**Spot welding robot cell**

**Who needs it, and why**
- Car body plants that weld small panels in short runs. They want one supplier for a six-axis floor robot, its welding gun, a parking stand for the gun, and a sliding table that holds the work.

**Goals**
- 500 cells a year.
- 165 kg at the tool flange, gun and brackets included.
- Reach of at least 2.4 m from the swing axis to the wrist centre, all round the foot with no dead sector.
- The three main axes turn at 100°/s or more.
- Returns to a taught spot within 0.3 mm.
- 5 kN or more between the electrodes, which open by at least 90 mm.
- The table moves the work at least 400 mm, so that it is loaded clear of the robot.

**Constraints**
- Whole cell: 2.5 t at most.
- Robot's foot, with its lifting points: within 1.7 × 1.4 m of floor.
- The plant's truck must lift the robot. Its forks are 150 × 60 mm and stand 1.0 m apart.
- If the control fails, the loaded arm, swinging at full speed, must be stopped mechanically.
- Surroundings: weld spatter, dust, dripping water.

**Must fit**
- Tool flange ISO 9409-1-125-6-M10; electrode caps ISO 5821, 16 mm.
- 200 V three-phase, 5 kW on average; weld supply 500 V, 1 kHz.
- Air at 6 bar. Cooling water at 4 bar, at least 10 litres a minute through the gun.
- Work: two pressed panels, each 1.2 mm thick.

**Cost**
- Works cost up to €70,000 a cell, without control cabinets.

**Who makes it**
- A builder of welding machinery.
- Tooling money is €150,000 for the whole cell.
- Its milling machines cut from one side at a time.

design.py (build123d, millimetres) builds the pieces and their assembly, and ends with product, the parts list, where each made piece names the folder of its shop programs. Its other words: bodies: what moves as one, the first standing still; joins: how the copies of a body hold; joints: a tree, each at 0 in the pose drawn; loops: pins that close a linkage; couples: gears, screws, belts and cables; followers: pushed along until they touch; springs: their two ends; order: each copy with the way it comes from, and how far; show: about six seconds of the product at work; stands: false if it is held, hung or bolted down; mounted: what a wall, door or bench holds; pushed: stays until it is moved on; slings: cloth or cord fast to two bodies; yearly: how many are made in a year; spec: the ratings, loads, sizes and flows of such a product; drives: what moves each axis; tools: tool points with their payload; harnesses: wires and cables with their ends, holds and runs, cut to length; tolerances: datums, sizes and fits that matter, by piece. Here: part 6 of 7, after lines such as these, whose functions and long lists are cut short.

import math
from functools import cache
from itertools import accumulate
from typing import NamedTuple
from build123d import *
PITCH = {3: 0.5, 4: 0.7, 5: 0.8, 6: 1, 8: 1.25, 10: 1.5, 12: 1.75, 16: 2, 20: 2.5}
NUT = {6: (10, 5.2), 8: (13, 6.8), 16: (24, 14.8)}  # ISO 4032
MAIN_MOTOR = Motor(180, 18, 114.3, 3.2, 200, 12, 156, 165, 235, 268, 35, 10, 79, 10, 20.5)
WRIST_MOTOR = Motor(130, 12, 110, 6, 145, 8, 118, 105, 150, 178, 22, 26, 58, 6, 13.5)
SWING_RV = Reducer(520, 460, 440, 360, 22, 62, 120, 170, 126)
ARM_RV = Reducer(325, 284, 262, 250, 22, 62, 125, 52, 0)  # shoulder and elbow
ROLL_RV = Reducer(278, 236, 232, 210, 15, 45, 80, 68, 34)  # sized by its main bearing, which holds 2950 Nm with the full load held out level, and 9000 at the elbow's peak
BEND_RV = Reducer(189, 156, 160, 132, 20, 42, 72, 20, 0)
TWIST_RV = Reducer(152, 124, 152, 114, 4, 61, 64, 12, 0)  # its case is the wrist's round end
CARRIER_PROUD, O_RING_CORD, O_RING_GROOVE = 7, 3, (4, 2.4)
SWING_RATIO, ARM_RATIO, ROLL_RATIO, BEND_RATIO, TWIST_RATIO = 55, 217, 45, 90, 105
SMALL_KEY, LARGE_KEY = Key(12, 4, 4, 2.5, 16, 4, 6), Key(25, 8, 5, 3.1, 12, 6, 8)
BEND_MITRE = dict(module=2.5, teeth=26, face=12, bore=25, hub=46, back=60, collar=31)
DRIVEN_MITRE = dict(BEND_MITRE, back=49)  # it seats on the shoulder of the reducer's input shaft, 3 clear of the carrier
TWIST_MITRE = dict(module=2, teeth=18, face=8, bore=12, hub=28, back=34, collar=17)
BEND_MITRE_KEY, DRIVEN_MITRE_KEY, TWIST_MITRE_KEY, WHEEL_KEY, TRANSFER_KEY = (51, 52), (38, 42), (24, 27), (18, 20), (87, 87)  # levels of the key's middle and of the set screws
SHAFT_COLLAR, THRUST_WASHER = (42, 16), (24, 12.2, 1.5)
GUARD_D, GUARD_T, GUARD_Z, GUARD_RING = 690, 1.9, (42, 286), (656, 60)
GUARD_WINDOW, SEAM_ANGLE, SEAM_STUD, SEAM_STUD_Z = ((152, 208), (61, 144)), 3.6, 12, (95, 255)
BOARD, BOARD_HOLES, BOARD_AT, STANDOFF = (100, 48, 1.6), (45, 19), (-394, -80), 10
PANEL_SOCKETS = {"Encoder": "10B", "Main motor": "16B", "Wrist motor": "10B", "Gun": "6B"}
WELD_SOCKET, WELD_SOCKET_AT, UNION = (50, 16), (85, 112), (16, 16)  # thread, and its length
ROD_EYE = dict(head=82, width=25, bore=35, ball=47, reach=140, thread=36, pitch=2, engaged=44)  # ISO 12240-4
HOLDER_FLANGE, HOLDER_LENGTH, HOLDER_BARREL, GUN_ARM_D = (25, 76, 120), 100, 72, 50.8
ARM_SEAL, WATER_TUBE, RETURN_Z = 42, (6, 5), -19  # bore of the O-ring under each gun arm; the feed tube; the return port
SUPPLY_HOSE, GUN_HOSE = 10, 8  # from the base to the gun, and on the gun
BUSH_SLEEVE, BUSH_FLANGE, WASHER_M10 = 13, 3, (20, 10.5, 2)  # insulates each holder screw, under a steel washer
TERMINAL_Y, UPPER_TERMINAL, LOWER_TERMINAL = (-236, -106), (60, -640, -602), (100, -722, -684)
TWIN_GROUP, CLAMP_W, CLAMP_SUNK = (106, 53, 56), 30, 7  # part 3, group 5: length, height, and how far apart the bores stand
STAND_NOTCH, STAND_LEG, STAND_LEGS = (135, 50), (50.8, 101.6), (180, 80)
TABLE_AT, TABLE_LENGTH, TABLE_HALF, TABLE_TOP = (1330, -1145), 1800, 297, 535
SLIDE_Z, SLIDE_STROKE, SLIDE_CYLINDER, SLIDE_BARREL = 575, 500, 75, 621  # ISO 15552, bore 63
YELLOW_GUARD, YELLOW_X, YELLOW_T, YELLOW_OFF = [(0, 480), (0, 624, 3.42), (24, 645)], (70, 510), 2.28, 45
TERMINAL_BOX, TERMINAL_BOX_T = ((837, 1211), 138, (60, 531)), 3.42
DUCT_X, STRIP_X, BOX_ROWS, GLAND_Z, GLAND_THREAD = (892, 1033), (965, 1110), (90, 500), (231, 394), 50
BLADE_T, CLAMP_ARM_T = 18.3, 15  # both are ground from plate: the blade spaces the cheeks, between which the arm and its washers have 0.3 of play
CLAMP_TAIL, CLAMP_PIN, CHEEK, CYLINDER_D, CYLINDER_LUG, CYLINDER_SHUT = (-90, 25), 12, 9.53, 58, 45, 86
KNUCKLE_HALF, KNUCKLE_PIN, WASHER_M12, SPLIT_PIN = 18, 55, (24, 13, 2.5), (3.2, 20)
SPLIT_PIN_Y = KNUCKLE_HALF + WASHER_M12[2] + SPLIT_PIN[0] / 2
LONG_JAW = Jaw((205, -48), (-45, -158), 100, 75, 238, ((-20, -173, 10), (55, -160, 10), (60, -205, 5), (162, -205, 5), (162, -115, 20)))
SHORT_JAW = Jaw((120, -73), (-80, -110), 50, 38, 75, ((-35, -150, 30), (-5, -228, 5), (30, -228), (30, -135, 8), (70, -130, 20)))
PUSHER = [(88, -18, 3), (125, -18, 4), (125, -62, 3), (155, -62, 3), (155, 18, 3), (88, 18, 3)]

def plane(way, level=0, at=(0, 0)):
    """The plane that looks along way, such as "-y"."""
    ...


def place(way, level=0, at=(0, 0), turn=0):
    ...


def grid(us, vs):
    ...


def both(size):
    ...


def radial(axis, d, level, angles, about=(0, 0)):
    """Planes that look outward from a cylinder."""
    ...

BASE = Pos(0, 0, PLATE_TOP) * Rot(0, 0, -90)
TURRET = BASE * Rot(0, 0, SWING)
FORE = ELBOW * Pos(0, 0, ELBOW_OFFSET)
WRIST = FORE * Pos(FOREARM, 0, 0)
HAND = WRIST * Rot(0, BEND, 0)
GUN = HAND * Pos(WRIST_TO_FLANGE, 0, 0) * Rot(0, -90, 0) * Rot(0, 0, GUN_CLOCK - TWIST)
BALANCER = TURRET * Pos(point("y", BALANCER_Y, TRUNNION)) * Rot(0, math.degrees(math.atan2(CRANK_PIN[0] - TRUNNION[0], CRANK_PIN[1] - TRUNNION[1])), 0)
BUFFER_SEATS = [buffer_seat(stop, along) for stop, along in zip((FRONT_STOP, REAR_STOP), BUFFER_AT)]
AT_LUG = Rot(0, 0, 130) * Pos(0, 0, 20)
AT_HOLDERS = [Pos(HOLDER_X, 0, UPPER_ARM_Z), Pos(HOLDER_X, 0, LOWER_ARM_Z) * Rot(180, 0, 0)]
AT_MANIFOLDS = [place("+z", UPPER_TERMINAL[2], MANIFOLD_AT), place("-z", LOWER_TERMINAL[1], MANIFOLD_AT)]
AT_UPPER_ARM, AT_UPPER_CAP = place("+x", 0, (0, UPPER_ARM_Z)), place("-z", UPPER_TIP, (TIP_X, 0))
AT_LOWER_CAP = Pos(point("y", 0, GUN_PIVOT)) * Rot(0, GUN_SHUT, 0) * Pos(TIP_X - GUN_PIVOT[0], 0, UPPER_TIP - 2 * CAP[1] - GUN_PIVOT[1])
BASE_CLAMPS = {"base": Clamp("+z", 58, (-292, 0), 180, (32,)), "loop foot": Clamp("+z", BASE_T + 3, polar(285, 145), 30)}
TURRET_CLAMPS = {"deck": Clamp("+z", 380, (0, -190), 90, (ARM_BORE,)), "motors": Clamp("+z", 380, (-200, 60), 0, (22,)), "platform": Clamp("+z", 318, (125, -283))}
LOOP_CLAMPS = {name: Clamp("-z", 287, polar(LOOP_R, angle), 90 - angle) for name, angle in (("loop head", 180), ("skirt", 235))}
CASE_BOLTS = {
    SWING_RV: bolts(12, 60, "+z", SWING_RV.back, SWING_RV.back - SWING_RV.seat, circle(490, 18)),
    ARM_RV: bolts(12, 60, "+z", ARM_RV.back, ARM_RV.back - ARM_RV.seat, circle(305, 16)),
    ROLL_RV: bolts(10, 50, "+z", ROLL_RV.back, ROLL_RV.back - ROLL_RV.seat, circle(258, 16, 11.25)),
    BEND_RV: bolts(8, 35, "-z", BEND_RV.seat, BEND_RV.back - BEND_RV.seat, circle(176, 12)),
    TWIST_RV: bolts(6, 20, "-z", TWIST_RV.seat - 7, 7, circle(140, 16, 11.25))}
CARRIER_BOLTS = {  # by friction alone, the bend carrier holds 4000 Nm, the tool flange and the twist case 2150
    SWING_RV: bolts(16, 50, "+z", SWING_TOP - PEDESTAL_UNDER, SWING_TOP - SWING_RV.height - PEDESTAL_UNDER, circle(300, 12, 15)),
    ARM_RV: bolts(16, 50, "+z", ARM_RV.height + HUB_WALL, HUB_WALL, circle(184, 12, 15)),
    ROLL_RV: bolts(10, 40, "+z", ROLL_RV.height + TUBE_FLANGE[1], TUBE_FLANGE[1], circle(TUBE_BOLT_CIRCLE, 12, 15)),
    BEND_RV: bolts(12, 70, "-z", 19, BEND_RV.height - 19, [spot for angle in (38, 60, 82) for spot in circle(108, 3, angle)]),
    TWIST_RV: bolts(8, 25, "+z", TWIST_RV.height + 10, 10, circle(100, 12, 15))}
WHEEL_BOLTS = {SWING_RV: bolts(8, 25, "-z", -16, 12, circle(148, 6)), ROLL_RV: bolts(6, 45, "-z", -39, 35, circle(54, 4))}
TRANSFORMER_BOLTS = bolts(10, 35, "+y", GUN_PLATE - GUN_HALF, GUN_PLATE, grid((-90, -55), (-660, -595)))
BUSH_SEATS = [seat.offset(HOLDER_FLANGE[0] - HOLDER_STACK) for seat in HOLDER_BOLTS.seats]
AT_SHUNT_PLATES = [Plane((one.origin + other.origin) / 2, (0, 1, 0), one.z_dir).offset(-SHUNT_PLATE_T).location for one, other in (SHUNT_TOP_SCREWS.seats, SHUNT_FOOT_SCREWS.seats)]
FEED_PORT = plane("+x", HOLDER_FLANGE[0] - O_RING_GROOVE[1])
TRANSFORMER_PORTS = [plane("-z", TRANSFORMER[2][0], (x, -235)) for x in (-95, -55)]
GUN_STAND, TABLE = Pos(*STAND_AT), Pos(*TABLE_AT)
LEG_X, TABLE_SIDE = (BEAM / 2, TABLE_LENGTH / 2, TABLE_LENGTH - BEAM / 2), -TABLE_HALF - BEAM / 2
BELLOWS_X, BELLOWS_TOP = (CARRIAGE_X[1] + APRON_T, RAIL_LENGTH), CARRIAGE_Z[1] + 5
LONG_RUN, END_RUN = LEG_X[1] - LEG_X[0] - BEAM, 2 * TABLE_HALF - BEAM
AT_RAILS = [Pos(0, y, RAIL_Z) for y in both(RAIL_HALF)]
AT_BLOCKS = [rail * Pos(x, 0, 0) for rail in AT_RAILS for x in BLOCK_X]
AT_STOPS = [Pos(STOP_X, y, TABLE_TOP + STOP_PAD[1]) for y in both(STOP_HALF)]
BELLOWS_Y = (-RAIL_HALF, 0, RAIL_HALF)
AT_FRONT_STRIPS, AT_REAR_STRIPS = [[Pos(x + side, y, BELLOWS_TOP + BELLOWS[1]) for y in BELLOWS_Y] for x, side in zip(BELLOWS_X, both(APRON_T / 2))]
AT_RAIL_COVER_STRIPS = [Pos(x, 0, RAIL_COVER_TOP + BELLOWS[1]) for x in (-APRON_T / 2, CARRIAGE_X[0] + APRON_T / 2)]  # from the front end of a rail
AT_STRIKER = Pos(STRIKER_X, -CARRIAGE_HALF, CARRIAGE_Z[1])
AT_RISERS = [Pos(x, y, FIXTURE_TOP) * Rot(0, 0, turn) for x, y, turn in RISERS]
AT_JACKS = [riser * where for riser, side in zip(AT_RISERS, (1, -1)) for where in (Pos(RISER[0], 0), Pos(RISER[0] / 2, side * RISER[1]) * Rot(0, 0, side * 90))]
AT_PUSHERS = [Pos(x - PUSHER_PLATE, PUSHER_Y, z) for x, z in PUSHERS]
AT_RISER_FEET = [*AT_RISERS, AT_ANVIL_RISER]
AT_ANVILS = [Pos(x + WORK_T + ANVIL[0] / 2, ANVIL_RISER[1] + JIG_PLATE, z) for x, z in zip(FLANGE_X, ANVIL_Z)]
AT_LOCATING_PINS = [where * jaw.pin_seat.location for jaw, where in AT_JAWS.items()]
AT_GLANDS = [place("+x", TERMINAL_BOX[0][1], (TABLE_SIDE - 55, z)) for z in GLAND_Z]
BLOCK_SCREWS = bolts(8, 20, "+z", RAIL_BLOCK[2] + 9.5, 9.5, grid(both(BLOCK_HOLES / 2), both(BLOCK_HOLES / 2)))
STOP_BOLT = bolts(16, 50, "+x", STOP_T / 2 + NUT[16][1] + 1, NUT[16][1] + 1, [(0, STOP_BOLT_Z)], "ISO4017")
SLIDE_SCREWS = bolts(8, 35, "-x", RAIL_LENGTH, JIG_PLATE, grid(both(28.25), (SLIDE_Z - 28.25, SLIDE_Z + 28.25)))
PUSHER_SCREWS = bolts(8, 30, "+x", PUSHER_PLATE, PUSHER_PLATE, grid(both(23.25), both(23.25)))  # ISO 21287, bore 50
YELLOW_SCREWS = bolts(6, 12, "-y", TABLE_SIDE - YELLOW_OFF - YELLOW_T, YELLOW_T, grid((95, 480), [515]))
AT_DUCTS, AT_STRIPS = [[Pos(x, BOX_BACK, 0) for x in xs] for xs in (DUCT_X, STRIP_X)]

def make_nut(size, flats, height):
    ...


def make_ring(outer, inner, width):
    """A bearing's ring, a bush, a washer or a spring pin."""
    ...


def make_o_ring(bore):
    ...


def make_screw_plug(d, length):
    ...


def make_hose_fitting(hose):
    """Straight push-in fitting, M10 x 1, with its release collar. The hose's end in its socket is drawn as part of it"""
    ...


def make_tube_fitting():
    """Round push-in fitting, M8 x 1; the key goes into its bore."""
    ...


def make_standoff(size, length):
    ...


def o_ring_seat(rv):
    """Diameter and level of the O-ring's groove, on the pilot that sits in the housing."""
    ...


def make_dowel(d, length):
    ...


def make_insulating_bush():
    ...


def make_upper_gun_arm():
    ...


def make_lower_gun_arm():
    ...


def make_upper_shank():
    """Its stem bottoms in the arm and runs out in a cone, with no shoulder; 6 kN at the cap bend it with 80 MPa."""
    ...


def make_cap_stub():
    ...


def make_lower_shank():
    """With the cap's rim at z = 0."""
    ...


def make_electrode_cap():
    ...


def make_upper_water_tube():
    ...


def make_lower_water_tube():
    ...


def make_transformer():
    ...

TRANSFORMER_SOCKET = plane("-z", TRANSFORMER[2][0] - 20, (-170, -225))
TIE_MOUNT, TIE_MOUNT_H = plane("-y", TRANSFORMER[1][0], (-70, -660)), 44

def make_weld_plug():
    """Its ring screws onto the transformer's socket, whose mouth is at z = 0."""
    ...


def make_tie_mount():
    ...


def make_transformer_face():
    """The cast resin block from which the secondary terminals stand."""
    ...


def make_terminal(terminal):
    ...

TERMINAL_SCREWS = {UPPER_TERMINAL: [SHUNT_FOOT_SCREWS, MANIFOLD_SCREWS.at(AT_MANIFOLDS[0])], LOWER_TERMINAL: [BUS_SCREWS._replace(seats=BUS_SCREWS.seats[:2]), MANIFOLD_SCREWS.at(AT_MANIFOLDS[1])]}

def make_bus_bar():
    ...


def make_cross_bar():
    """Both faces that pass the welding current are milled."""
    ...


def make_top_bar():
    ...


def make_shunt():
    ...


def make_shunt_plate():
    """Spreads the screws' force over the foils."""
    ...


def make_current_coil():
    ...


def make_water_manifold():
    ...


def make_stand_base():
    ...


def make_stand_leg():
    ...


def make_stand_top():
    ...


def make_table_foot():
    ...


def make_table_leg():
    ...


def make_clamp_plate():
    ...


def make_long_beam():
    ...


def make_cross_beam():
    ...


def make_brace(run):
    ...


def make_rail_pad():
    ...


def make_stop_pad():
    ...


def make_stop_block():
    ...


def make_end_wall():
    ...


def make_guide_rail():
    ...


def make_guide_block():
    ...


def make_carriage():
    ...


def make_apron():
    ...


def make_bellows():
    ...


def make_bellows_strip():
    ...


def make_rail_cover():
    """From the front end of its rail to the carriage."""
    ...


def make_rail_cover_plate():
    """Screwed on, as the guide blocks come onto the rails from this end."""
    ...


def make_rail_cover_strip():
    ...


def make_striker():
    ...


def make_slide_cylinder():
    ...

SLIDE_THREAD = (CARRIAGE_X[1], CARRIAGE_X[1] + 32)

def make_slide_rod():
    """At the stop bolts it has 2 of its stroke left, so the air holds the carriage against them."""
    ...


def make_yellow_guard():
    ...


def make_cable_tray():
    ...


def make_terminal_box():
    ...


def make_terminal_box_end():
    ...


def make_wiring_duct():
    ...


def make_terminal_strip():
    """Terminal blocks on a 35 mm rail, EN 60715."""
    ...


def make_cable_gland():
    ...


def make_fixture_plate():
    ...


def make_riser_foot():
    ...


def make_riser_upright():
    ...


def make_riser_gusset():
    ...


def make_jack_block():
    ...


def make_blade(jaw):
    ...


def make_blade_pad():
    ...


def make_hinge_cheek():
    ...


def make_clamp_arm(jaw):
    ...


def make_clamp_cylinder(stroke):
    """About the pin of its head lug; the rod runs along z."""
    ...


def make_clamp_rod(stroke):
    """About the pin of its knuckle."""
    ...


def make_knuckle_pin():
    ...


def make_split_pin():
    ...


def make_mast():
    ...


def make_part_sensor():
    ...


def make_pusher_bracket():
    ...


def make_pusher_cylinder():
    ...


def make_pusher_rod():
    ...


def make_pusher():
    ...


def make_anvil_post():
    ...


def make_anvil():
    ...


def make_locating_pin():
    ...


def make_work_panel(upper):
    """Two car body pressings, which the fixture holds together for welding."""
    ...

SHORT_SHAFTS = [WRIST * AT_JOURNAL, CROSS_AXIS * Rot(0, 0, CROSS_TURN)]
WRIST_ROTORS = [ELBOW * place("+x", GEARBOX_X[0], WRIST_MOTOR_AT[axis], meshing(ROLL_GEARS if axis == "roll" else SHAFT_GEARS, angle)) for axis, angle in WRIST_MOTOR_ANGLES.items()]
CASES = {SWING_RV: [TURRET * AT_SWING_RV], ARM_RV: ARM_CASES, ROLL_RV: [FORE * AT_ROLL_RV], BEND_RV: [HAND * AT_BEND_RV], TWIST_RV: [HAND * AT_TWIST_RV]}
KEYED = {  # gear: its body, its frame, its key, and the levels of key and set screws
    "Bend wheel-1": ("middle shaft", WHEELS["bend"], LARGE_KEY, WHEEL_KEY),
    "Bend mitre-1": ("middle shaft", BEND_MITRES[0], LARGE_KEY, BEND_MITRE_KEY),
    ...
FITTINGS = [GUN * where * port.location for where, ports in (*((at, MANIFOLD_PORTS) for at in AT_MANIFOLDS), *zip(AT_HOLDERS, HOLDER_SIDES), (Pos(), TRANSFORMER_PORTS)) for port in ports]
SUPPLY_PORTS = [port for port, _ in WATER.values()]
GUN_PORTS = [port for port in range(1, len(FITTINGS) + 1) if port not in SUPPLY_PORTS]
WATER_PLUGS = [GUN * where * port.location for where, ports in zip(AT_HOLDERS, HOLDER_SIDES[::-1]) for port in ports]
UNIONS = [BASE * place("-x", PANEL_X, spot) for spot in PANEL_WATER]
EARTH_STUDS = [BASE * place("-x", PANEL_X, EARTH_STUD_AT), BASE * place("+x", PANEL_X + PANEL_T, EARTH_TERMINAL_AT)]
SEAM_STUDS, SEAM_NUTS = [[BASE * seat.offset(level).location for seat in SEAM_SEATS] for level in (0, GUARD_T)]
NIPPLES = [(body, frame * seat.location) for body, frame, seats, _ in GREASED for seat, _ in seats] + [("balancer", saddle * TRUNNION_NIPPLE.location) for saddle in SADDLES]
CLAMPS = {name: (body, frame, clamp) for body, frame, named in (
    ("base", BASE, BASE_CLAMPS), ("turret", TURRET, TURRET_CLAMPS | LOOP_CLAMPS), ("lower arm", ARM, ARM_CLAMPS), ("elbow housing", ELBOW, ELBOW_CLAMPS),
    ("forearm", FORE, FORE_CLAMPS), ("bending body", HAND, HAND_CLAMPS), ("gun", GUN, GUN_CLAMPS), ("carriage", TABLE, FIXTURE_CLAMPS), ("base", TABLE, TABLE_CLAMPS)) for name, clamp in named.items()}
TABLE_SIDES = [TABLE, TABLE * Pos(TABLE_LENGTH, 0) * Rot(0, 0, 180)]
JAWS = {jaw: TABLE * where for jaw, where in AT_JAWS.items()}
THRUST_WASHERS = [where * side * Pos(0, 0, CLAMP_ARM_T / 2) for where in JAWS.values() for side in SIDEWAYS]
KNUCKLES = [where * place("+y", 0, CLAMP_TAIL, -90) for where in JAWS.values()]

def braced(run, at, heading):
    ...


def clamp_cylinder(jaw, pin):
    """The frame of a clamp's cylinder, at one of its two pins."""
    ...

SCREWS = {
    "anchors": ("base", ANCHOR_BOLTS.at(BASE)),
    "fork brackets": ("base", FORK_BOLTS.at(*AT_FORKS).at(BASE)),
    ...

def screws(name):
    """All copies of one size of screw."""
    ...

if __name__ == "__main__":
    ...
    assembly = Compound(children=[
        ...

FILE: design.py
        *[GUN * where * place("+x", HOLDER_FLANGE[0] - O_RING_GROOVE[1] / 2) * make_o_ring(ARM_SEAL) for where in AT_HOLDERS],  # Gun arm O-ring
        *[GUN * where * seat.location * make_insulating_bush() for where in AT_HOLDERS for seat in BUSH_SEATS],  # Insulating bush
        *[GUN * where * seat.offset(BUSH_FLANGE).location * make_ring(*WASHER_M10) for where in AT_HOLDERS for seat in BUSH_SEATS],  # Washer M10
        GUN * AT_UPPER_ARM * make_upper_gun_arm(),  # Upper gun arm-1
        GUN * make_lower_gun_arm(),  # Lower gun arm-1
        GUN * AT_UPPER_ARM * make_upper_shank(),  # Upper shank-1
        GUN * AT_UPPER_CAP * make_cap_stub(),  # Cap stub-1
        GUN * AT_LOWER_CAP * make_lower_shank(),  # Lower shank-1
        *[GUN * where * make_electrode_cap() for where in (AT_UPPER_CAP, AT_LOWER_CAP)],  # Electrode cap
        *[GUN * where * FEED_PORT.location * make_tube_fitting() for where in AT_HOLDERS],  # Tube fitting
        GUN * make_upper_water_tube(),  # Upper water tube-1
        GUN * make_lower_water_tube(),  # Lower water tube-1
        GUN * make_transformer(),  # Transformer-1
        GUN * TRANSFORMER_SOCKET.location * make_weld_plug(),  # Weld plug-1
        GUN * TIE_MOUNT.location * make_tie_mount(),  # Tie mount-1
        GUN * make_transformer_face(),  # Transformer face-1
        GUN * make_terminal(UPPER_TERMINAL),  # Upper terminal-1
        GUN * make_terminal(LOWER_TERMINAL),  # Lower terminal-1
        GUN * make_bus_bar(),  # Bus bar-1

        GUN * make_cross_bar(),  # Cross bar-1
        GUN * make_top_bar(),  # Top bar-1
        GUN * make_shunt(),  # Shunt-1
        *[GUN * where * make_shunt_plate() for where in AT_SHUNT_PLATES],  # Shunt plate
        GUN * make_current_coil(),  # Current coil-1
        *[GUN * where * make_water_manifold() for where in AT_MANIFOLDS],  # Water manifold
        *[FITTINGS[port - 1] * make_hose_fitting(GUN_HOSE) for port in GUN_PORTS],  # Hose fitting
        *[FITTINGS[port - 1] * make_hose_fitting(SUPPLY_HOSE) for port in SUPPLY_PORTS],  # Supply hose fitting
        *[where * make_screw_plug(10, 7) for where in WATER_PLUGS],  # Water plug
        GUN_STAND * make_stand_base(),  # Stand base-1
        *[GUN_STAND * Pos(*spot) * make_stand_leg() for spot in grid(*map(both, STAND_LEGS))],  # Stand leg
        GUN_STAND * make_stand_top(),  # Stand top-1
        *[side * Pos(x, -TABLE_HALF) * make_table_foot() for side in TABLE_SIDES for x in LEG_X],  # Table foot
        *[side * Pos(x, -TABLE_HALF) * make_table_leg() for side in TABLE_SIDES for x in LEG_X],  # Table leg
        *[side * make_long_beam() for side in TABLE_SIDES],  # Long beam
        *[TABLE * Pos(x, 0) * make_cross_beam() for x in LEG_X[::2]],  # Cross beam
        *[side * braced(LONG_RUN, (sum(LEG_X[:2]) / 2, y), 0) * make_brace(LONG_RUN) for side in TABLE_SIDES for y in both(TABLE_HALF)],  # Long brace
        *[TABLE * braced(END_RUN, (x, 0), 90) * make_brace(END_RUN) for x in LEG_X[::2]],  # End brace
        *[TABLE * where * make_rail_pad() for where in AT_RAILS],  # Rail pad
        TABLE * make_clamp_plate(),  # Clamp plate-1
        TABLE * make_stop_pad(),  # Stop pad-1
        *[TABLE * where * make_stop_block() for where in AT_STOPS],  # Stop block
        *[TABLE * mouth.location * make_nut(16, *NUT[16]) for mouth in STOP_BOLT.at(*AT_STOPS).mouths],  # Nut M16
        TABLE * make_end_wall(),  # End wall-1
        *[TABLE * where * make_guide_rail() for where in AT_RAILS],  # Guide rail
        *[TABLE * where * make_guide_block() for where in AT_BLOCKS],  # Guide block
        TABLE * make_carriage(),  # Carriage-1
        TABLE * make_apron(),  # Apron-1
        *[TABLE * Pos(0, y) * make_bellows() for y in BELLOWS_Y],  # Bellows
        *[TABLE * where * make_bellows_strip() for where in AT_FRONT_STRIPS + AT_REAR_STRIPS],  # Bellows strip
        *[TABLE * rail * make_rail_cover_plate() for rail in AT_RAILS],  # Rail cover plate
        *[TABLE * rail * make_rail_cover() for rail in AT_RAILS],  # Rail cover
        *[TABLE * rail * strip * make_rail_cover_strip() for strip in AT_RAIL_COVER_STRIPS for rail in AT_RAILS],  # Rail cover strip
        TABLE * AT_STRIKER * make_striker(),  # Striker-1
        TABLE * make_slide_cylinder(),  # Slide cylinder-1
        TABLE * make_slide_rod(),  # Slide rod-1
        TABLE * place("+x", BELLOWS_X[0], (0, SLIDE_Z)) * make_nut(16, 24, 8),  # Slide rod nut-1
        *[TABLE * mouth.offset(-YELLOW_OFF).location * make_standoff(6, YELLOW_OFF) for mouth in YELLOW_SCREWS.mouths],  # Guard standoff
        TABLE * make_yellow_guard(),  # Yellow guard-1
        TABLE * make_cable_tray(),  # Cable tray-1
        TABLE * make_terminal_box(),  # Terminal box-1
        *[TABLE * Pos(0, 0, z) * make_terminal_box_end() for z in TERMINAL_BOX[2]],  # Terminal box end
        *[TABLE * where * make_wiring_duct() for where in AT_DUCTS],  # Wiring duct
        *[TABLE * where * make_terminal_strip() for where in AT_STRIPS],  # Terminal strip
        *[TABLE * where * make_cable_gland() for where in AT_GLANDS],  # Cable gland
        *[TABLE * where * place("-z", -TERMINAL_BOX_T) * make_nut(GLAND_THREAD, 60, 8) for where in AT_GLANDS],  # Gland nut
        TABLE * make_fixture_plate(),  # Fixture plate-1
        *[TABLE * where * make_riser_foot() for where in AT_RISER_FEET],  # Riser foot
        *[TABLE * where * make_riser_upright() for where in AT_RISERS],  # Riser upright
        *[TABLE * where * make_riser_gusset() for where in AT_RISER_FEET],  # Riser gusset
        TABLE * make_anvil_post(),  # Anvil post-1
        *[TABLE * where * make_anvil() for where in AT_ANVILS],  # Anvil
        *[TABLE * where * make_locating_pin() for where in AT_LOCATING_PINS],  # Locating pin
        *[TABLE * where * make_jack_block() for where in AT_JACKS],  # Jack block
        JAWS[LONG_JAW] * make_blade(LONG_JAW),  # Long blade-1
        JAWS[SHORT_JAW] * make_blade(SHORT_JAW),  # Short blade-1
        TABLE * AT_RISERS[1] * make_blade_pad(),  # Blade pad-1
        *[where * Pos(0, y) * make_hinge_cheek() for where in JAWS.values() for y in both((BLADE_T + CHEEK) / 2)],  # Hinge cheek
        *[where * make_ring(*THRUST_WASHER) for where in THRUST_WASHERS],  # Thrust washer
        JAWS[LONG_JAW] * make_clamp_arm(LONG_JAW),  # Long clamp arm-1
        JAWS[SHORT_JAW] * make_clamp_arm(SHORT_JAW),  # Short clamp arm-1
        *[where * place("+y", -20, spot) * make_dowel(CLAMP_PIN, 40) for jaw, where in JAWS.items() for spot in ((0, 0), jaw.lug)],  # Clamp pin
        *[where * make_knuckle_pin() for where in KNUCKLES],  # Knuckle pin
        *[where * place(way, y) * make_ring(*WASHER_M12) for where in KNUCKLES for way, y in zip(("-z", "+z"), both(KNUCKLE_HALF))],  # Washer M12
        *[where * Pos(0, 0, y) * make_split_pin() for where in KNUCKLES for y in both(SPLIT_PIN_Y)],  # Split pin
        clamp_cylinder(LONG_JAW, LONG_JAW.lug) * make_clamp_cylinder(LONG_JAW.stroke),  # Long clamp cylinder-1
        clamp_cylinder(LONG_JAW, CLAMP_TAIL) * make_clamp_rod(LONG_JAW.stroke),  # Long clamp rod-1
        clamp_cylinder(SHORT_JAW, SHORT_JAW.lug) * make_clamp_cylinder(SHORT_JAW.stroke),  # Short clamp cylinder-1
        clamp_cylinder(SHORT_JAW, CLAMP_TAIL) * make_clamp_rod(SHORT_JAW.stroke),  # Short clamp rod-1
        TABLE * make_mast(),  # Mast-1
        TABLE * make_part_sensor(),  # Part sensor-1
        *[TABLE * where * make_pusher_bracket() for where in AT_PUSHERS],  # Pusher bracket
        *[TABLE * where * make_pusher_cylinder() for where in AT_PUSHERS],  # Pusher cylinder
        *[TABLE * where * make_pusher_rod() for where in AT_PUSHERS],  # Pusher rod
        *[TABLE * where * make_pusher() for where in AT_PUSHERS],  # Pusher
        TABLE * make_work_panel(True),  # Upper work panel-1
        TABLE * make_work_panel(False),  # Lower work panel-1
        *screws("Set screw M4x6"),  # Set screw M4x6
        *screws("Set screw M6x8"),  # Set screw M6x8
        *screws("Screw M3x6"),  # Screw M3x6
        *screws("Screw M3x8"),  # Screw M3x8
        *screws("Screw M3x20"),  # Screw M3x20
        *screws("Screw M4x8"),  # Screw M4x8
        *screws("Screw M5x12"),  # Screw M5x12
        *screws("Screw M5x16"),  # Screw M5x16
        *screws("Screw M5x20"),  # Screw M5x20
        *screws("Screw M6x12"),  # Screw M6x12
        *screws("Screw M6x16"),  # Screw M6x16
        *screws("Screw M6x20"),  # Screw M6x20
        *screws("Screw M6x25"),  # Screw M6x25
        *screws("Screw M6x35"),  # Screw M6x35
        *screws("Screw M6x40"),  # Screw M6x40
        *screws("Screw M6x45"),  # Screw M6x45
        *screws("Screw M6x60"),  # Screw M6x60
        *screws("Screw M8x20"),  # Screw M8x20
        *screws("Screw M8x25"),  # Screw M8x25
        *screws("Screw M8x30"),  # Screw M8x30
        *screws("Screw M8x35"),  # Screw M8x35
        *screws("Screw M8x40"),  # Screw M8x40
        *screws("Screw M8x45"),  # Screw M8x45
        *screws("Screw M8x60"),  # Screw M8x60
        *screws("Screw M8x70"),  # Screw M8x70
        *screws("Screw M10x35"),  # Screw M10x35
        *screws("Screw M10x40"),  # Screw M10x40
        *screws("Screw M10x50"),  # Screw M10x50
        *screws("Screw M10x55"),  # Screw M10x55
        *screws("Screw M12x30"),  # Screw M12x30
        *screws("Screw M12x35"),  # Screw M12x35
        *screws("Screw M12x40"),  # Screw M12x40
        *screws("Screw M12x50"),  # Screw M12x50
        *screws("Screw M12x60"),  # Screw M12x60
        *screws("Screw M12x70"),  # Screw M12x70
        *screws("Screw M12x90"),  # Screw M12x90
        *screws("Screw M16x50"),  # Screw M16x50
        *screws("Screw M20x65"),  # Screw M20x65
        *screws("Screw M20x100"),  # Screw M20x100
        *screws("Button screw M6x12"),  # Button screw M6x12
        *screws("Button screw M6x16"),  # Button screw M6x16
        *screws("Button screw M8x16"),  # Button screw M8x16
        *screws("Button screw M10x16"),  # Button screw M10x16
        *screws("Button screw M10x25"),  # Button screw M10x25
        *screws("Hex bolt M8x35"),  # Hex bolt M8x35
        *screws("Hex bolt M8x50"),  # Hex bolt M8x50
        *screws("Hex bolt M10x35"),  # Hex bolt M10x35
        *screws("Hex bolt M16x50"),  # Hex bolt M16x50
    ])


# ---- Pieces
BLUE, SKY, SLATE, NAVY, YELLOW, BLACK = "#1747c8 paint", "#2f9be0 paint", "#5f87ad paint", "#16205e paint", "#d9a521 paint", "#17171a paint"
STEEL, GEAR_STEEL, SHEET, IRON, CAST_ALU, ALU = "mild steel S235", "case-hardening steel 16MnCr5", "steel DC01", "ductile iron", "aluminium A356", "aluminium 6061-T6"


def made(material, finish, *names):
    return {name: {"folder": name.lower().replace(" ", "_"), "material": material, "finish": finish} for name in names}


def bought(what, finish="steel", material="steel", **more):
    return {"bought": what, "finish": finish, "material": material, **more}


def xyz(vector):
    return [round(v, 4) for v in vector]


def thread(d, start, end, pitch=0, male=False):
    ends = [xyz(v if isinstance(v, (Vector, tuple)) else (0, 0, v)) for v in (start, end)]
    return {"male": male, "d": d, "pitch": pitch or PITCH[d], "from": ends[0], "to": ends[1]}


def threads_for(*sets):
    return [thread(b.size, mouth.origin, mouth.offset(-b.depth).origin) for b in sets for mouth in b.mouths]


def hub_threads(key, hub, level):
    return [thread(key.screw, mouth.origin, mouth.offset((key.shaft - hub) / 2).origin) for mouth in radial("z", hub, level, (0, 90))]


def spacer(size, length):
    return bought(f"hexagon spacer M{size} x {length}, male and female", "brass", "brass", threads=[thread(size, 0, -2 * size, male=True), thread(size, length, length - 2 * size - 1)])


def motor_pieces(name, motor, what, kg):
    """The catalogue's mass, shared among the unit's parts."""
    return {f"{name} motor stator": bought(what, BLACK, grams=kg * 600), f"{name} motor rotor": bought(what, grams=kg * 230, threads=[thread(8, motor.reach, motor.reach - 22)]),
            f"{name} motor brake": bought(what, BLACK, grams=kg * 150), f"{name} motor encoder": bought(what, "black plastic", "aluminium", grams=kg * 20)}


def reducer_pieces(name, rv, what, kg):
    groove = o_ring_seat(rv)[0] - 2 * O_RING_GROOVE[1]
    return {f"{name} reducer case": bought(what, BLUE if rv in (ARM_RV, TWIST_RV) else "steel", grams=kg * 350, threads=threads_for(CASE_BOLTS[rv]) if rv is TWIST_RV else []),
            f"{name} reducer carrier": bought(what, grams=kg * 420, threads=[] if rv is BEND_RV else threads_for(CARRIER_BOLTS[rv])),
            f"{name} reducer disc": bought(what), f"{name} reducer input": bought(what, threads=threads_for(WHEEL_BOLTS[rv]) if rv.hollow else []),
            f"{name} O-ring": bought(f"ORING {groove:g}x{O_RING_CORD}", "black rubber", "rubber NBR")}


def unit(what, **parts):
    return {name.replace("_", " "): bought(what, **more) for name, more in parts.items()}


TRANSFORMER_THREADS = [*threads_for(TRANSFORMER_BOLTS), thread(6, TIE_MOUNT.origin, TIE_MOUNT.offset(-12).origin), *(thread(10, port.origin, port.offset(-9).origin, 1) for port in TRANSFORMER_PORTS),
                       thread(WELD_SOCKET[0], TRANSFORMER_SOCKET.offset(-WELD_SOCKET[1]).origin, TRANSFORMER_SOCKET.origin, 1.5, True)]
BARREL, RAM = dict(finish="aluminium", material="aluminium"), dict(finish="chrome")
PIECES = {
    **made(STEEL, SKY, "Floor plate", "Sleeper", "Stand base", "Stand leg", "Stand top"),
    **made(STEEL, BLACK, "Eye foot", "Lifting eye", "Conduit bracket", "Stop block", "Apron", "Rail cover plate"),
    **made("structural steel S355", YELLOW, "Fork bracket"),
    **made("structural steel S355", "blackened steel", "Stop slider"),
    **made("structural steel S355", BLUE, "Stop post", "Left stop post", "Stop bridge"),
    **made(IRON, BLUE, "Base", "Turret", "Lower arm", "Wrist base", "Bending body", "Twist housing"),
    **made(CAST_ALU, BLUE, "Elbow housing", "Forearm tube"),
    **made(CAST_ALU, "#a9adb5 paint", "Drum half"),
    **made(SHEET, "#3d3f44 paint", "Base guard", "Connector panel", "Battery cover"),
    **made(SHEET, BLACK, "Seam strip", "Drum disc", "Notched drum disc", "Bellows strip", "Rail cover strip"),
    **made(SHEET, BLUE, "Gear cover"),
    **made(ALU, BLUE, "Wrist cover"),
    **made(STEEL, BLUE, "Balancer tube", "Balancer rear plate", "Balancer front plate", "Trunnion block", "Balancer lug"),
    **made(STEEL, "steel", "Cable tube", "Balancer piston", "Balancer rod"),
    **made("spring steel", "steel", "Outer spring", "Middle spring", "Inner spring"),
    **made("phosphor bronze", "bronze", "Guide ring", "Pivot bush", "Steady bush"),
    **made("alloy steel 42CrMo4", BLUE, "Crank pin"),
    **made(GEAR_STEEL, BLUE, "Trunnion pin"),
    **made("alloy steel 42CrMo4", "steel", "Middle shaft", "Short shaft", "Pivot shaft", "Tail pin"),
    **made(GEAR_STEEL, "steel", "Swing wheel", "Swing pinion", "Roll pinion", "Roll shaft", "Shaft pinion", "Bend wheel", "Twist wheel", "Transfer wheel", "Transfer pinion", "Inner shaft"),
    **made("steel C45", "steel", "Wrist journal", "Cross sleeve", "Shaft collar"),
    **made("steel C45", "#c9a227 zinc", "Tool flange"),
    **made("FR4", "green", "Battery board"),
    **made(IRON, BLACK, "Crank spacer"),
    **made(IRON, "#6e1420 paint", "Gun adapter"),
    **made(ALU, "aluminium", "Shaft cartridge", "Gun top plate", "Gun side plate", "Edge block", "Fixed jaw", "Pivot collar"),
    **made(CAST_ALU, "aluminium", "Gun lever"),  # the foundry treats it to T6
    **made("phenolic laminate", "#b0641e plastic", "Insulating plate"),
    **made("brass CC754S", "brass", "Arm holder"),
    **made("brass C360", "brass", "Water manifold"),
    **made("copper", "copper", "Upper gun arm", "Lower gun arm", "Upper shank", "Lower shank", "Cap stub"),  # these are CuCrZr, yield 420 MPa
    **made("copper", "copper", "Bus bar", "Cross bar", "Top bar"),
    **made(STEEL, SLATE, "Table foot", "Table leg", "Long beam", "Cross beam", "Long brace", "End brace", "Rail pad", "Stop pad", "End wall", "Clamp plate"),
    **made(SHEET, SLATE, "Terminal box", "Terminal box end"),
    **made(SHEET, "#e6e032 paint", "Yellow guard"),
    **made("galvanised steel DX51D", "zinc steel", "Cable tray"),
    **made(STEEL, "zinc steel", "Carriage"),
    **made(SHEET, "zinc steel", "Shunt plate"),
    **made(STEEL, "#b09a35 zinc", "Fixture plate", "Striker"),
    **made(STEEL, NAVY, "Riser foot", "Riser upright", "Riser gusset", "Anvil post"),
    **made(STEEL, "blackened steel", "Long blade", "Short blade", "Blade pad", "Hinge cheek", "Long clamp arm", "Short clamp arm", "Mast", "Pusher bracket", "Pusher", "Anvil", "Jack block", "Slider keeper", "Slider flange", "Crush sleeve", "Rest lug"),
    **motor_pieces("Main", MAIN_MOTOR, "AC servo motor 200 V 3.7 kW, 24 Nm, peak 72 Nm, up to 4000 rpm, with shaft oil seal, 24 V brake and absolute encoder", 24),
    **motor_pieces("Wrist", WRIST_MOTOR, "AC servo motor 200 V 1.3 kW, 8.3 Nm, peak 23 Nm, up to 4000 rpm, with shaft oil seal, 24 V brake and absolute encoder", 10),
    **reducer_pieces("Swing", SWING_RV, f"hollow cycloidal reducer, 4900 Nm, {SWING_RATIO}:1, with main bearing and oil seal", 110),
    **reducer_pieces("Arm", ARM_RV, f"cycloidal reducer, 4900 Nm, {ARM_RATIO}:1, with main bearing and oil seal", 57),
    **reducer_pieces("Roll", ROLL_RV, f"hollow cycloidal reducer, 1470 Nm, {ROLL_RATIO}:1, with oil seal and roller main bearing for 4900 Nm of tilt, 9800 momentary", 28),
    **reducer_pieces("Bend", BEND_RV, f"cycloidal reducer, 1000 Nm, {BEND_RATIO}:1, with main bearing, oil seal and shouldered input shaft on its own bearings", 12),
    **reducer_pieces("Twist", TWIST_RV, f"cycloidal reducer, 490 Nm, {TWIST_RATIO}:1, with main bearing and oil seal", 7.5),
    **{f"Bearing {size} {part}": {"bought": f"BEARING {size}"} for size in (6001, 6201, 6301, 6805) for part in ("inner", "outer")},
    **unit("sealed ball bearing 6005-2RS, 25 x 47 x 12", Bearing_6005_inner={}, Bearing_6005_outer={}),
    **unit("sealed ball bearing 6814, 70 x 90 x 10", Bearing_6814_inner={}, Bearing_6814_outer={}),
    "Needle bearing": bought("drawn cup needle bearing HK1210, 12 x 16 x 10"),
    "Bend mitre": bought("hardened and ground mitre gear, module 2.5, 26 teeth, long hub, bore 25 with keyway, counterbore 32 N7", threads=hub_threads(LARGE_KEY, BEND_MITRE["hub"], BEND_MITRE_KEY[1])),
    "Driven bend mitre": bought("hardened and ground mitre gear, module 2.5, 26 teeth, bore 25 with keyway", threads=hub_threads(LARGE_KEY, DRIVEN_MITRE["hub"], DRIVEN_MITRE_KEY[1])),
    "Twist mitre": bought("hardened and ground mitre gear, module 2, 18 teeth, bore 12 with keyway", threads=hub_threads(SMALL_KEY, TWIST_MITRE["hub"], TWIST_MITRE_KEY[1])),
    "Large key": bought("parallel key DIN 6885-3 B 8 x 5 x 12"),
    "Small key": bought("parallel key DIN 6885-1 B 4 x 4 x 16"),
    "Hub cap": bought("sealing cap 52 x 7", "black rubber", "rubber NBR"),
    "Edge guard": bought("edge protection ring for a 106 bore", "black rubber", "rubber NBR"),
    "Buffer": bought("stop buffer 40 x 20 with M8 stud", "black rubber", "rubber NR", threads=[thread(8, 0, -14, male=True)]),
    "Rear buffer": bought("polyurethane stop buffer 40 x 10, 90 Shore A, with M8 stud", "black rubber", "TPU", threads=[thread(8, 0, -14, male=True)]),
    "Stop bumper": bought("push-in bumper 25.4 x 6, 90 Shore A", "black rubber", "rubber NBR"),
    "Home bush": bought("headed drill bush DIN 172 A 8 x 10"),
    "Guide band": bought("piston guide strip 9.5 x 4, 427 long", "bronze", "PTFE"),
    "Eye spacer": bought("support washer DIN 988 S 35 x 45 x 2"),
    "Large end washer": bought("shaft end washer 8.4 x 45 x 4"),
    "Small end washer": bought("shaft end washer 8.4 x 30 x 4"),
    "Trunnion bearing": bought("drawn cup needle bearing with seal HK4020, 40 x 47 x 20"),
    "Trunnion washer": bought("thrust washer 40 x 60 x 2", "bronze", "bronze"),
    "Gun bush": bought("plain bearing bush 20 x 24 x 18", "bronze", "bronze"),
    "Thrust washer": bought("thrust washer 12 x 24 x 1.5", "bronze", "bronze"),
    "Tool dowel": {"bought": "ISO2338 10x20"},
    "Adapter dowel": {"bought": "ISO2338 8x20"},
    "Base dowel": {"bought": "ISO2338 12x60"},
    "Post dowel": bought("hardened dowel pin ISO 8734 A 20 m6 x 60"),
    "Washer M10": {"bought": "ISO7089 M10"},
    "Clamp pin": {"bought": "ISO2338 12x40"},
    "Knuckle pin": bought("clevis pin ISO 2340 B 12 m6 x 55"),
    "Washer M12": {"bought": "ISO7089 M12"},
    "Split pin": bought("split pin ISO 1234 3.2 x 20", "zinc steel"),
    "Jaw dowel": {"bought": "ISO2338 12x40"},
    "Locating pin": bought("hardened locating pin DIN 6321 B 8 x 10"),
    **{f"Nut M{size}": {"bought": f"ISO4032 M{size}"} for size in NUT},
    "Earth stud": {"bought": "ISO4762 M8x25"},
    "Seam stud": bought(f"self-clinching flush-head stud M6 x {SEAM_STUD}", threads=[thread(6, 1, SEAM_STUD - GUARD_T, male=True)]),
    "Lock washer": bought("toothed lock washer DIN 6798 A 8.4"),
    "Vent plug": bought("vented sealing plug 25", "black rubber", "rubber NBR"),
    "Standoff": spacer(3, STANDOFF),
    "Guard standoff": spacer(6, YELLOW_OFF),
    "Grease nipple": bought("grease nipple DIN 71412 A M6", "zinc steel", threads=[thread(6, 0, -5.5, male=True)]),
    "Grease plug": bought("screw plug M6 with sealing ring", "zinc steel", threads=[thread(6, 0, -5.5, male=True)]),
    "Tube seal": bought("radial shaft seal 114.3 x 158.75 x 12.7", "black rubber", "rubber NBR"),
    "Shaft seal": bought("radial shaft seal DIN 3760 A 25 x 40 x 7", "black rubber", "rubber NBR"),
    "Encoder socket": bought("heavy-duty bulkhead connector 10B, 42 crimp contacts 10 A 250 V and PE", "#8d9094 paint", "aluminium", grams=190),
    "Wrist motor socket": bought("heavy-duty bulkhead connector 10B, 18 crimp contacts 16 A 500 V and PE", "#8d9094 paint", "aluminium", grams=190),
    "Main motor socket": bought("heavy-duty bulkhead connector 16B, three modules of 4 x 40 A 830 V, one of 6 x 16 A, and PE", "#8d9094 paint", "aluminium", grams=300),
    "Gun socket": bought("heavy-duty bulkhead connector 6B, a module of 6 x 16 A 500 V, a screened one of 20 x 4 A, and PE", "#8d9094 paint", "aluminium", grams=180),
    "Weld socket": bought("round primary connector for welding guns, M50 x 1.5, two poles and leading PE, 150 A 690 V, 25 mm2", "nickel", "zinc", grams=320, threads=[thread(WELD_SOCKET[0], 0, -WELD_SOCKET[1], 1.5, True)]),
    "Weld plug": bought("round primary cable plug for welding guns, M50 x 1.5, two poles and leading PE, 150 A 690 V, 25 mm2, in an earthed die-cast shell", BLACK, "zinc", grams=450, threads=[thread(WELD_SOCKET[0], -WELD_SOCKET[1], 0, 1.5)]),
    "Earth screw": {"bought": "ISO4762 M8x16"},
    "Socket nut": bought("lock nut M50 x 1.5", "nickel", "brass", threads=[thread(WELD_SOCKET[0], 0, 6, 1.5)]),
    "Water union": bought("bulkhead hose union M16 x 1.5", "brass", "brass", threads=[thread(16, 0, -16, 1.5, True)]),
    "Union nut": bought("lock nut M16 x 1.5", "brass", "brass", threads=[thread(16, 0, 6, 1.5)]),
    **{clamp.name: bought(f"split cable clamp DIN 3015-{3 if clamp.twin else 1}, {clamp.size} mm", "black plastic", "PP") for _, _, clamp in CLAMPS.values()},
    **unit("servo gun actuator: 200 V 1.5 kW motor with brake, encoder and roller screw, 17 kN, peak 22 kN", Gun_actuator=dict(finish="#b4b6b8 paint", grams=13000), Gun_actuator_rod=dict(grams=2000, **RAM)),
    **unit("welding transformer with rectifier and thermostat, 500 V 1 kHz, 55 kVA, water-cooled, with M50 primary socket for 150 A", Transformer=dict(finish=BLACK, grams=17000, threads=TRANSFORMER_THREADS), Transformer_face=dict(finish="#a3161f plastic", material="epoxy", grams=500),
           Upper_terminal=dict(finish="copper", material="copper", threads=threads_for(*TERMINAL_SCREWS[UPPER_TERMINAL])), Lower_terminal=dict(finish="copper", material="copper", threads=threads_for(*TERMINAL_SCREWS[LOWER_TERMINAL]))),
    "Gun arm O-ring": bought(f"ORING {ARM_SEAL}x{O_RING_CORD}", "black rubber", "rubber EPDM"),
    "Tie mount": bought("standoff cable tie mount M6", "black plastic", "PA6", threads=[thread(6, 0, -8, male=True)]),
    "Shunt": bought("laminated shunt of 0.1 mm copper foils, 450 mm2", "copper", "copper"),
    "Current coil": bought("clip-on toroidal coil for the welding current, for a 63.5 x 31.75 bar", "#d9731a plastic", "PA6"),
    "Electrode cap": bought("electrode cap ISO 5821 F1 16 x 20, CuCrZr", "copper", "copper"),
    "Insulating bush": bought("flanged insulating bush for M10, 12.5 x 24.5", "white plastic", "glass epoxy"),
    "Upper water tube": bought("PTFE tube 6 x 5, 301 long, with a hot-formed end, cut at 45 degrees", "white plastic", "PTFE", flexible=True),
    "Lower water tube": bought("PTFE tube 6 x 5, 394 long, cut at 45 degrees", "white plastic", "PTFE", flexible=True),
    "Tube fitting": bought("round push-in fitting M8 x 1 for 6 mm tube, with a toothed stainless clip", "nickel", "brass", threads=[thread(8, 0, -6, 1, True)]),
    **{name: bought(f"push-in fitting M10 x 1 for {hose} mm hose", "brass", "brass", threads=[thread(10, 0, -7, 1, True)]) for name, hose in (("Hose fitting", GUN_HOSE), ("Supply hose fitting", SUPPLY_HOSE))},
    "Water plug": bought("screw plug DIN 908 M10 x 1 with sealing ring", "brass", "brass", threads=[thread(10, 0, -7, 1, True)]),
    **unit("linear guide, size 30", Guide_rail={}, Guide_block=dict(threads=threads_for(BLOCK_SCREWS))),
    **unit("air cylinder ISO 15552, 63 x 500, rod extended by 206, with two end switches", Slide_cylinder=dict(threads=threads_for(SLIDE_SCREWS), **BARREL),
           Slide_rod=dict(threads=[thread(16, *((x, 0, SLIDE_Z) for x in SLIDE_THREAD[::-1]), 1.5, True)], **RAM)),
    "Slide rod nut": bought("thin lock nut ISO 8675 M16 x 1.5", threads=[thread(16, 0, 8, 1.5)]),
    "Part sensor": bought("inductive proximity switch 24 V, 40 x 26 x 12, range 5", "black plastic", "PA6"),
    **unit("air clamp cylinder 50 x 100, with knuckle and two-point switch", Long_clamp_cylinder=BARREL, Long_clamp_rod=RAM),
    **unit("air clamp cylinder 50 x 50, with knuckle and two-point switch", Short_clamp_cylinder=BARREL, Short_clamp_rod=RAM),

    **unit("compact air cylinder ISO 21287, 50 x 60, non-rotating, rod extended by 20, with two-point switch", Pusher_cylinder=dict(threads=threads_for(PUSHER_SCREWS), **BARREL),
           Pusher_rod=dict(threads=[thread(12, (PUSHER[0][0], 0, 0), (PUSHER[0][0] + 22, 0, 0), 1.25, True)], **RAM)),
    **unit("rod end 35 mm, M36 x 2, with sealed spherical bearing on PTFE fabric, maintenance-free, 224 kN",
           Rod_eye=dict(threads=[thread(ROD_EYE["thread"], -78, -ROD_EYE["reach"], ROD_EYE["pitch"], True)]), Rod_eye_ball={}),
    "Rod nut": bought("thin lock nut DIN 936 M36 x 2", threads=[thread(ROD_EYE["thread"], 0, 14, ROD_EYE["pitch"])]),
    "Bellows": bought("pleated way cover with end flaps, 230 to 750 long", "black fabric", "fabric"),
    "Rail cover": bought("pleated way cover with end flaps, 100 wide, 80 to 600 long", "black fabric", "fabric"),
    "Wiring duct": bought("slotted wiring duct 40 x 60", "#b9bcc0 plastic", "PVC"),
    "Terminal strip": bought("terminal blocks on a 35 mm rail", "#6d7076 plastic", "PA6"),
    "Cable gland": bought("cable gland M50 x 1.5", "#dcdcd8 plastic", "PA6", threads=[thread(GLAND_THREAD, 0, -14, 1.5, True)]),
    "Gland nut": bought("lock nut M50 x 1.5", "#dcdcd8 plastic", "PA6", threads=[thread(GLAND_THREAD, 0, 8, 1.5)]),
    "Upper work panel": bought("car body pressing, outer", prop=True),
    "Lower work panel": bought("car body pressing, inner", prop=True),
    **{b.name: {"bought": f"{b.standard} M{b.size}x{b.length}"} for _, b in SCREWS.values()},
}

# ---- Order of assembly. Each step also notes the body that its copies move with, and how they are joined.
# Screws are class 12.9 and get thread locker. Motor flanges, covers and threads that open into grease get liquid gasket
BODIES, JOINS = {"base": []}, []


def where(frame, *spot):
    return xyz((frame * Pos(*spot or (0, 0, 0))).position)


def toward(frame, way):
    """A frame's axis, such as "-y", or any direction in it."""
    way = plane(way).z_dir if isinstance(way, str) else Vector(way).normalized()
    return [round(v, 7) for v in (frame * Pos(way)).position - frame.position]


def copies(name, *numbers):
    return [f"{name}-{k}" for k in numbers or [1]]


def first(count, name):
    return copies(name, *range(1, count + 1))


def put(body, names, frame=None, way="+z", travel=60, **joined):
    """One step; joined gives a kind of join and the copies that it goes to, one for all or one for each."""
    names = copies(names) if isinstance(names, str) else names
    BODIES.setdefault(body, []).extend(names)
    for kind, others in joined.items():
        JOINS.extend([name, others if isinstance(others, str) else others[k], kind] for k, name in enumerate(names))
    return {"put": names, **({} if frame is None else {"from": toward(frame, way), "travel": travel})}


def then(step, way, travel=300):
    """A step whose copies come from the side before their last straight move."""
    return {"put": step["put"], "path": [xyz(Vector(step["from"]) * (step["travel"] + 1)), xyz(Vector(way).normalized() * travel)]}


def together(*steps):
    """The parts of a bought unit go in at one step."""
    return {**steps[0], "put": [name for step in steps for name in step["put"]]}


def group(name, steps, frame=None, way="+z", travel=150, aside=None):
    step = {"put": [f"@{name}"], **({} if frame is None else {"from": toward(frame, way), "travel": travel})}
    return [{"group": name, "steps": steps}, then(step, aside) if aside else step]


def fasten(*sets, further=0, aside=None):
    """Like screws go in together along their axis; with aside, one by one from "outside" their circle, or from the nearer end of that line."""
    steps = []
    for key in sets:
        (body, screw), ways = SCREWS[key], {}
        before = sum(len(b.seats) for _, b in list(SCREWS.values())[:list(SCREWS).index(key)] if b.name == screw.name)
        centre = sum((seat.origin for seat in screw.seats), Vector()) / len(screw.seats)
        for k, seat in enumerate(screw.seats, before + 1):
            ways.setdefault(k if aside else tuple(xyz(seat.z_dir)), (seat, []))[1].append(k)
        for seat, numbers in ways.values():
            step = put(body, copies(screw.name, *numbers), seat.location, travel=screw.length + further)
            out = seat.origin - centre
            steps.append(then(step, out if aside == "outside" else Vector(aside) * math.copysign(1, out.dot(Vector(aside)) + 50)) if aside else step)
    return steps


def clamp_copy(name):
    kind = CLAMPS[name][2].name
    return f"{kind}-{[key for key in CLAMPS if CLAMPS[key][2].name == kind].index(name) + 1}"


def fitting_copy(port):
    return f"Supply hose fitting-{SUPPLY_PORTS.index(port) + 1}" if port in SUPPLY_PORTS else f"Hose fitting-{GUN_PORTS.index(port) + 1}"


def clamp_steps(*names, way="+x"):
    """Clamps, and their screws, which are brought in from the side."""
    return [step for name in names for body, frame, clamp in [CLAMPS[name]]
            for step in (put(body, [clamp_copy(name)], frame * clamp.place, travel=20), *fasten(f"{name} clamp", further=CLAMP_SUNK + 2, aside=way and toward(frame * clamp.place, way)))]


def motor_unit(name, number, body, rotor, *way):
    return together(put(body, [f"{name} motor {part}-{number}" for part in ("stator", "brake", "encoder")], *way), put(rotor, copies(f"{name} motor rotor", number)))


def reducer_unit(name, rv, number, case, carrier, gear):
    return [together(put(case, copies(f"{name} reducer case", number)), put(gear, copies(f"{name} reducer input", number)),
                     put(carrier, copies(f"{name} reducer carrier", number) + copies(f"{name} reducer disc", 2 * number - 1, 2 * number))),
            put(case, copies(f"{name} O-ring", number), CASES[rv][number - 1], "+z" if rv is BEND_RV else "-z")]


def bearing(size, number, outer, inner, frame, way, **joined):
    return together(put(outer, copies(f"Bearing {size} outer", number), frame, way, 30, **joined), put(inner, copies(f"Bearing {size} inner", number)))


def keyed(gear, way, **screws_way):
    """The key, the gear from that end of its own axis, and the set screws."""
    body, frame, key, _ = KEYED[gear]
    number = [name for name in KEYED if KEYED[name][2] is key].index(gear) + 1
    return [put(body, copies("Large key" if key is LARGE_KEY else "Small key", number), frame, "+x", 6), put(body, [gear], frame, way), *fasten(gear, **screws_way)]


def short_shaft_steps(number, sleeve, housing, shaft, gear, front_bearing):
    frame = SHORT_SHAFTS[number - 1]
    return [put(housing, sleeve), bearing(*front_bearing, housing, shaft, frame, "-z"), bearing(6001, 2 * number - 1, housing, shaft, frame, "+z"),
            put(shaft, copies("Short shaft", number), frame, travel=100), *keyed(f"Twist mitre-{number + 1}", "-z"), *keyed(f"{gear}-1", "+z")]


def wrist_motor_steps(number, axis, pinion):
    rotor, frame = f"{axis} rotor", WRIST_ROTORS[number - 1]
    return group(f"{axis} motor", [motor_unit("Wrist", number, "elbow housing", rotor), put(rotor, [pinion], frame), put(rotor, copies("Small end washer", number), frame), *fasten(f"{axis} pinion")], frame, "-z")


def gun_arm_steps(number, body, side, tip):
    holder, arm, shank = f"Arm holder-{number}", f"{side} gun arm", f"{side} shank"
    stub = [put(body, "Cap stub", GUN, tip, 10, press=f"{shank}-1")] if number == 1 else []
    return [put(body, copies("Insulating plate", number), GUN, "+x"), put(body, [holder], GUN, "+x"), *(put(body, copies(name, number), GUN, "+x", 100) for name in ("Gun arm O-ring", "Tube fitting")),
            *(put(body, copies(name, *range(4 * number - 3, 4 * number + 1)), GUN, "+x", 110) for name in ("Insulating bush", "Washer M10")), *fasten(f"{side.lower()} holder"),
            *group(arm.lower(), [put(body, arm), put(body, shank, GUN, "+x" if stub else tip, press=f"{arm}-1"), *fasten(shank.lower()), *stub,
                                 put(body, copies("Electrode cap", number), GUN, tip, 10, press="Cap stub-1" if stub else f"{shank}-1")], GUN, "+x"),  # tapped onto a self-holding taper
            *fasten(arm.lower()), {**put(body, f"{side} water tube", clamp=f"Tube fitting-{number}"), "in_place": "threaded"}]  # it is pushed into its fitting, and threads into the arm as that goes on


def jaw_steps(number, jaw, name):
    frame, arm, blade, pins = JAWS[jaw], f"{name.lower()} clamp", f"{name} blade-1", copies("Clamp pin", 2 * number - 1, 2 * number)
    return [*(put("carriage", copies("Hinge cheek", k), frame, way, weld=blade) for k, way in ((2 * number - 1, "-y"), (2 * number, "+y"))),
            put(arm, f"{name} clamp arm", frame, travel=150), put(arm, copies("Thrust washer", 2 * number - 1, 2 * number), frame, travel=90), put(arm, pins[:1], frame, "+y", press=f"{name} clamp arm-1"),
            together(put(f"{arm} cylinder", f"{name} clamp cylinder", frame, "-x"), put(f"{arm} rod", f"{name} clamp rod")),
            put("carriage", pins[1:], frame, "+y", press=blade), put(arm, copies("Knuckle pin", number), frame, "+y", press=f"{name} clamp arm-1"),
            *(put(arm, copies("Washer M12", k), frame, way, 20) for k, way in ((2 * number - 1, "-y"), (2 * number, "+y"))),
            {**put(arm, copies("Split pin", 2 * number - 1, 2 * number), linked=f"Knuckle pin-{number}"), "in_place": "opened"}]


PEDESTAL_STEPS = [
    put("turret", "Turret"), put("turret", "Cable tube", BASE, "-z", 100, press="Turret-1"), *(put("turret", copies("Edge guard", k), BASE, way, 20, press="Cable tube-1") for k, way in ((1, "-z"), (2, "+z"))),
    *(put("turret", name, TURRET * seat.location, travel=20) for name, seat in zip(("Buffer", "Rear buffer"), BUFFER_SEATS)), put("turret", "Home bush", TURRET, "+y", 20, press="Turret-1"),
    put("turret", "Grease nipple", BASE, travel=10), *fasten("platform"), *clamp_steps(*TURRET_CLAMPS, *LOOP_CLAMPS, way=None),
    *group("swing reducer", [*reducer_unit("Swing", SWING_RV, 1, "turret", "base", "swing centre gear"), put("swing centre gear", "Swing wheel", BASE), *fasten("swing wheel")], BASE, "-z", 200), *fasten("swing case"),
    *group("base", [put("base", "Base"), put("base", "Tube seal", BASE, press="Base-1"), *clamp_steps(*BASE_CLAMPS, way=None),
                    *group("guard", [put("base", "Base guard"), *(put("base", copies("Seam stud", k), stud, "-z", 15, press="Base guard-1") for k, stud in enumerate(SEAM_STUDS, 1))], BASE)], BASE, "-z", 200), *fasten("swing carrier")]
PANEL_STEPS = [
    put("base", "Connector panel"),
    *(step for k, union in enumerate(UNIONS, 1) for step in (put("base", copies("Water union", k), union), put("base", copies("Union nut", k), union, "-z", 35))),
    put("base", "Weld socket", BASE, "-x"), put("base", "Socket nut", BASE, "+x", 35),
    *(step for k, stud in enumerate(EARTH_STUDS, 1) for step in (put("base", copies("Earth stud", k), stud), *(put("base", [name], stud, "-z", 30) for name in copies("Lock washer", k) + copies("Nut M8", k, k + 2)))),
    put("base", [f"{name} socket-1" for name in PANEL_SOCKETS], BASE, "-x"), *fasten(*(f"{name} socket" for name in PANEL_SOCKETS))]
SPRINGS = ["Outer spring-1", "Middle spring-1", "Inner spring-1"]
BALANCER_STEPS = [
    put("balancer", "Balancer tube"), put("balancer", "Balancer rear plate", BALANCER, "-z", weld="Balancer tube-1"),
    *(put("balancer", copies(name, k), BALANCER, way, **{kind: to}) for k, way in ((1, "-y"), (2, "+y")) for name, kind, to in (("Trunnion block", "weld", "Balancer tube-1"), ("Trunnion bearing", "press", f"Trunnion block-{k}"))),
    put("balancer", "Balancer lug", BALANCER * AT_LUG, "+x", weld="Balancer tube-1"),
    *group("piston", [put("balancer rod", "Balancer piston"), put("balancer rod", "Balancer rod", BALANCER, weld="Balancer piston-1"),
                      *(put("balancer rod", copies("Guide band", k), BALANCER, way, 150, press="Balancer piston-1") for k, way in ((1, "+y"), (2, "-y")))], BALANCER, travel=460),
    put("balancer", SPRINGS, BALANCER, travel=600), put("balancer", "Balancer front plate", BALANCER, travel=200), *fasten("balancer"),  # closed under a press, against 11 kN
    put("balancer", "Guide ring", BALANCER, travel=200), *fasten("guide ring"), *group("rod eye", [together(put("balancer rod", "Rod eye"), put("lower arm", "Rod eye ball")), put("balancer rod", "Rod nut", BALANCER, "-z")], BALANCER, travel=60),
    put("balancer", "Vent plug", BALANCER, "-z", 20, press="Balancer rear plate-1"),
    *(put(body, copies("Grease nipple", k), seat, travel=10) for k, (body, seat) in enumerate(NIPPLES, 1) if body == "balancer")]
SHAFT_STEPS = [
    put("forearm", "Shaft cartridge"), put("forearm", ["Shaft seal-2"], WRIST, "+x", 30, press="Shaft cartridge-1"),  # a sleeve covers the keyseats while the shaft passes its seals
    bearing(6005, 1, "forearm", "middle shaft", WRIST, "+x"), bearing(6005, 2, "forearm", "middle shaft", WRIST, "-x", press="Shaft cartridge-1"),
    put("middle shaft", "Middle shaft", WRIST, "-x", 230), put("middle shaft", "Steady bush", WRIST, "-x", 540, glue="Middle shaft-1"),
    *(put("middle shaft", copies("Needle bearing", k), WRIST, way, press="Middle shaft-1") for k, way in ((1, "-x"), (2, "+x"))),
    *keyed("Bend mitre-1", "-z"), put("middle shaft", "Shaft collar", WRIST, "-x", 830), *fasten("shaft collar"), bearing(6201, 2, "middle shaft", "inner shaft", WRIST, "+x", press="Bend mitre-1"),
    *group("inner shaft", [put("inner shaft", "Inner shaft"), *keyed("Twist mitre-1", "-z")], WRIST, "+x", 1100)]
WRIST_STEPS = [
    put("forearm", "Wrist base"), *group("shafts", SHAFT_STEPS, WRIST, "-x", 240), *fasten("cartridge"),
    *group("bending body", [put("bending body", "Bending body"), bearing(6814, 1, "bending body", "forearm", HAND, "-y", press="Bending body-1"),
                            *group("cross shaft", short_shaft_steps(2, "Cross sleeve", "bending body", "cross shaft", "Transfer pinion", (6001, 2)), HAND, "-y")], HAND, "+x", 220),
    *group("journal", short_shaft_steps(1, "Wrist journal", "forearm", "journal shaft", "Transfer wheel", (6301, 1)), HAND, "-y"), *fasten("journal"),
    *group("bend reducer", [*reducer_unit("Bend", BEND_RV, 1, "bending body", "forearm", "bend input"), *keyed("Driven bend mitre-1", "-z")], HAND, "+y"), *fasten("bend carrier", "bend case"),
    *group("twist unit", [put("bending body", "Twist housing"), *group("twist reducer", [
        *reducer_unit("Twist", TWIST_RV, 1, "bending body", "gun", "twist input"), *keyed("Twist mitre-4", "-z", further=12, aside=toward(HAND, "-x"))], HAND, "+x"), *fasten("twist case")], HAND, "+x"),
    *fasten("twist housing"), put("gun", "Tool flange", HAND, "+x"), *fasten("twist carrier"), put("bending body", "Wrist cover", HAND, "+y"), *fasten("wrist cover"),
    put("bending body", "Gear cover", HAND, "-y"), *fasten("gear cover"), put("bending body", "Conduit bracket", HAND, "-y"), *fasten("conduit bracket")]
FOREARM_STEPS = [
    put("forearm", "Forearm tube"),
    *group("roll reducer", [*reducer_unit("Roll", ROLL_RV, 1, "elbow housing", "forearm", "outer shaft"), put("outer shaft", "Roll shaft", FORE, "-x"), *fasten("roll shaft"),
                            bearing(6805, 1, "outer shaft", "middle shaft", FORE, "-x", press="Roll shaft-1"), put("forearm", "Shaft seal", FORE, "+x", 30, press="Roll reducer carrier-1")], FORE, "-x"),
    *fasten("roll carrier", further=4, aside="outside"),
    *group("wrist", WRIST_STEPS, FORE, "+x", 900), *fasten("wrist", further=10, aside="outside"),
    *keyed("Bend wheel-1", "-z"), bearing(6201, 1, "middle shaft", "inner shaft", FORE, "-x", press="Bend wheel-1"), *keyed("Twist wheel-1", "-z")]
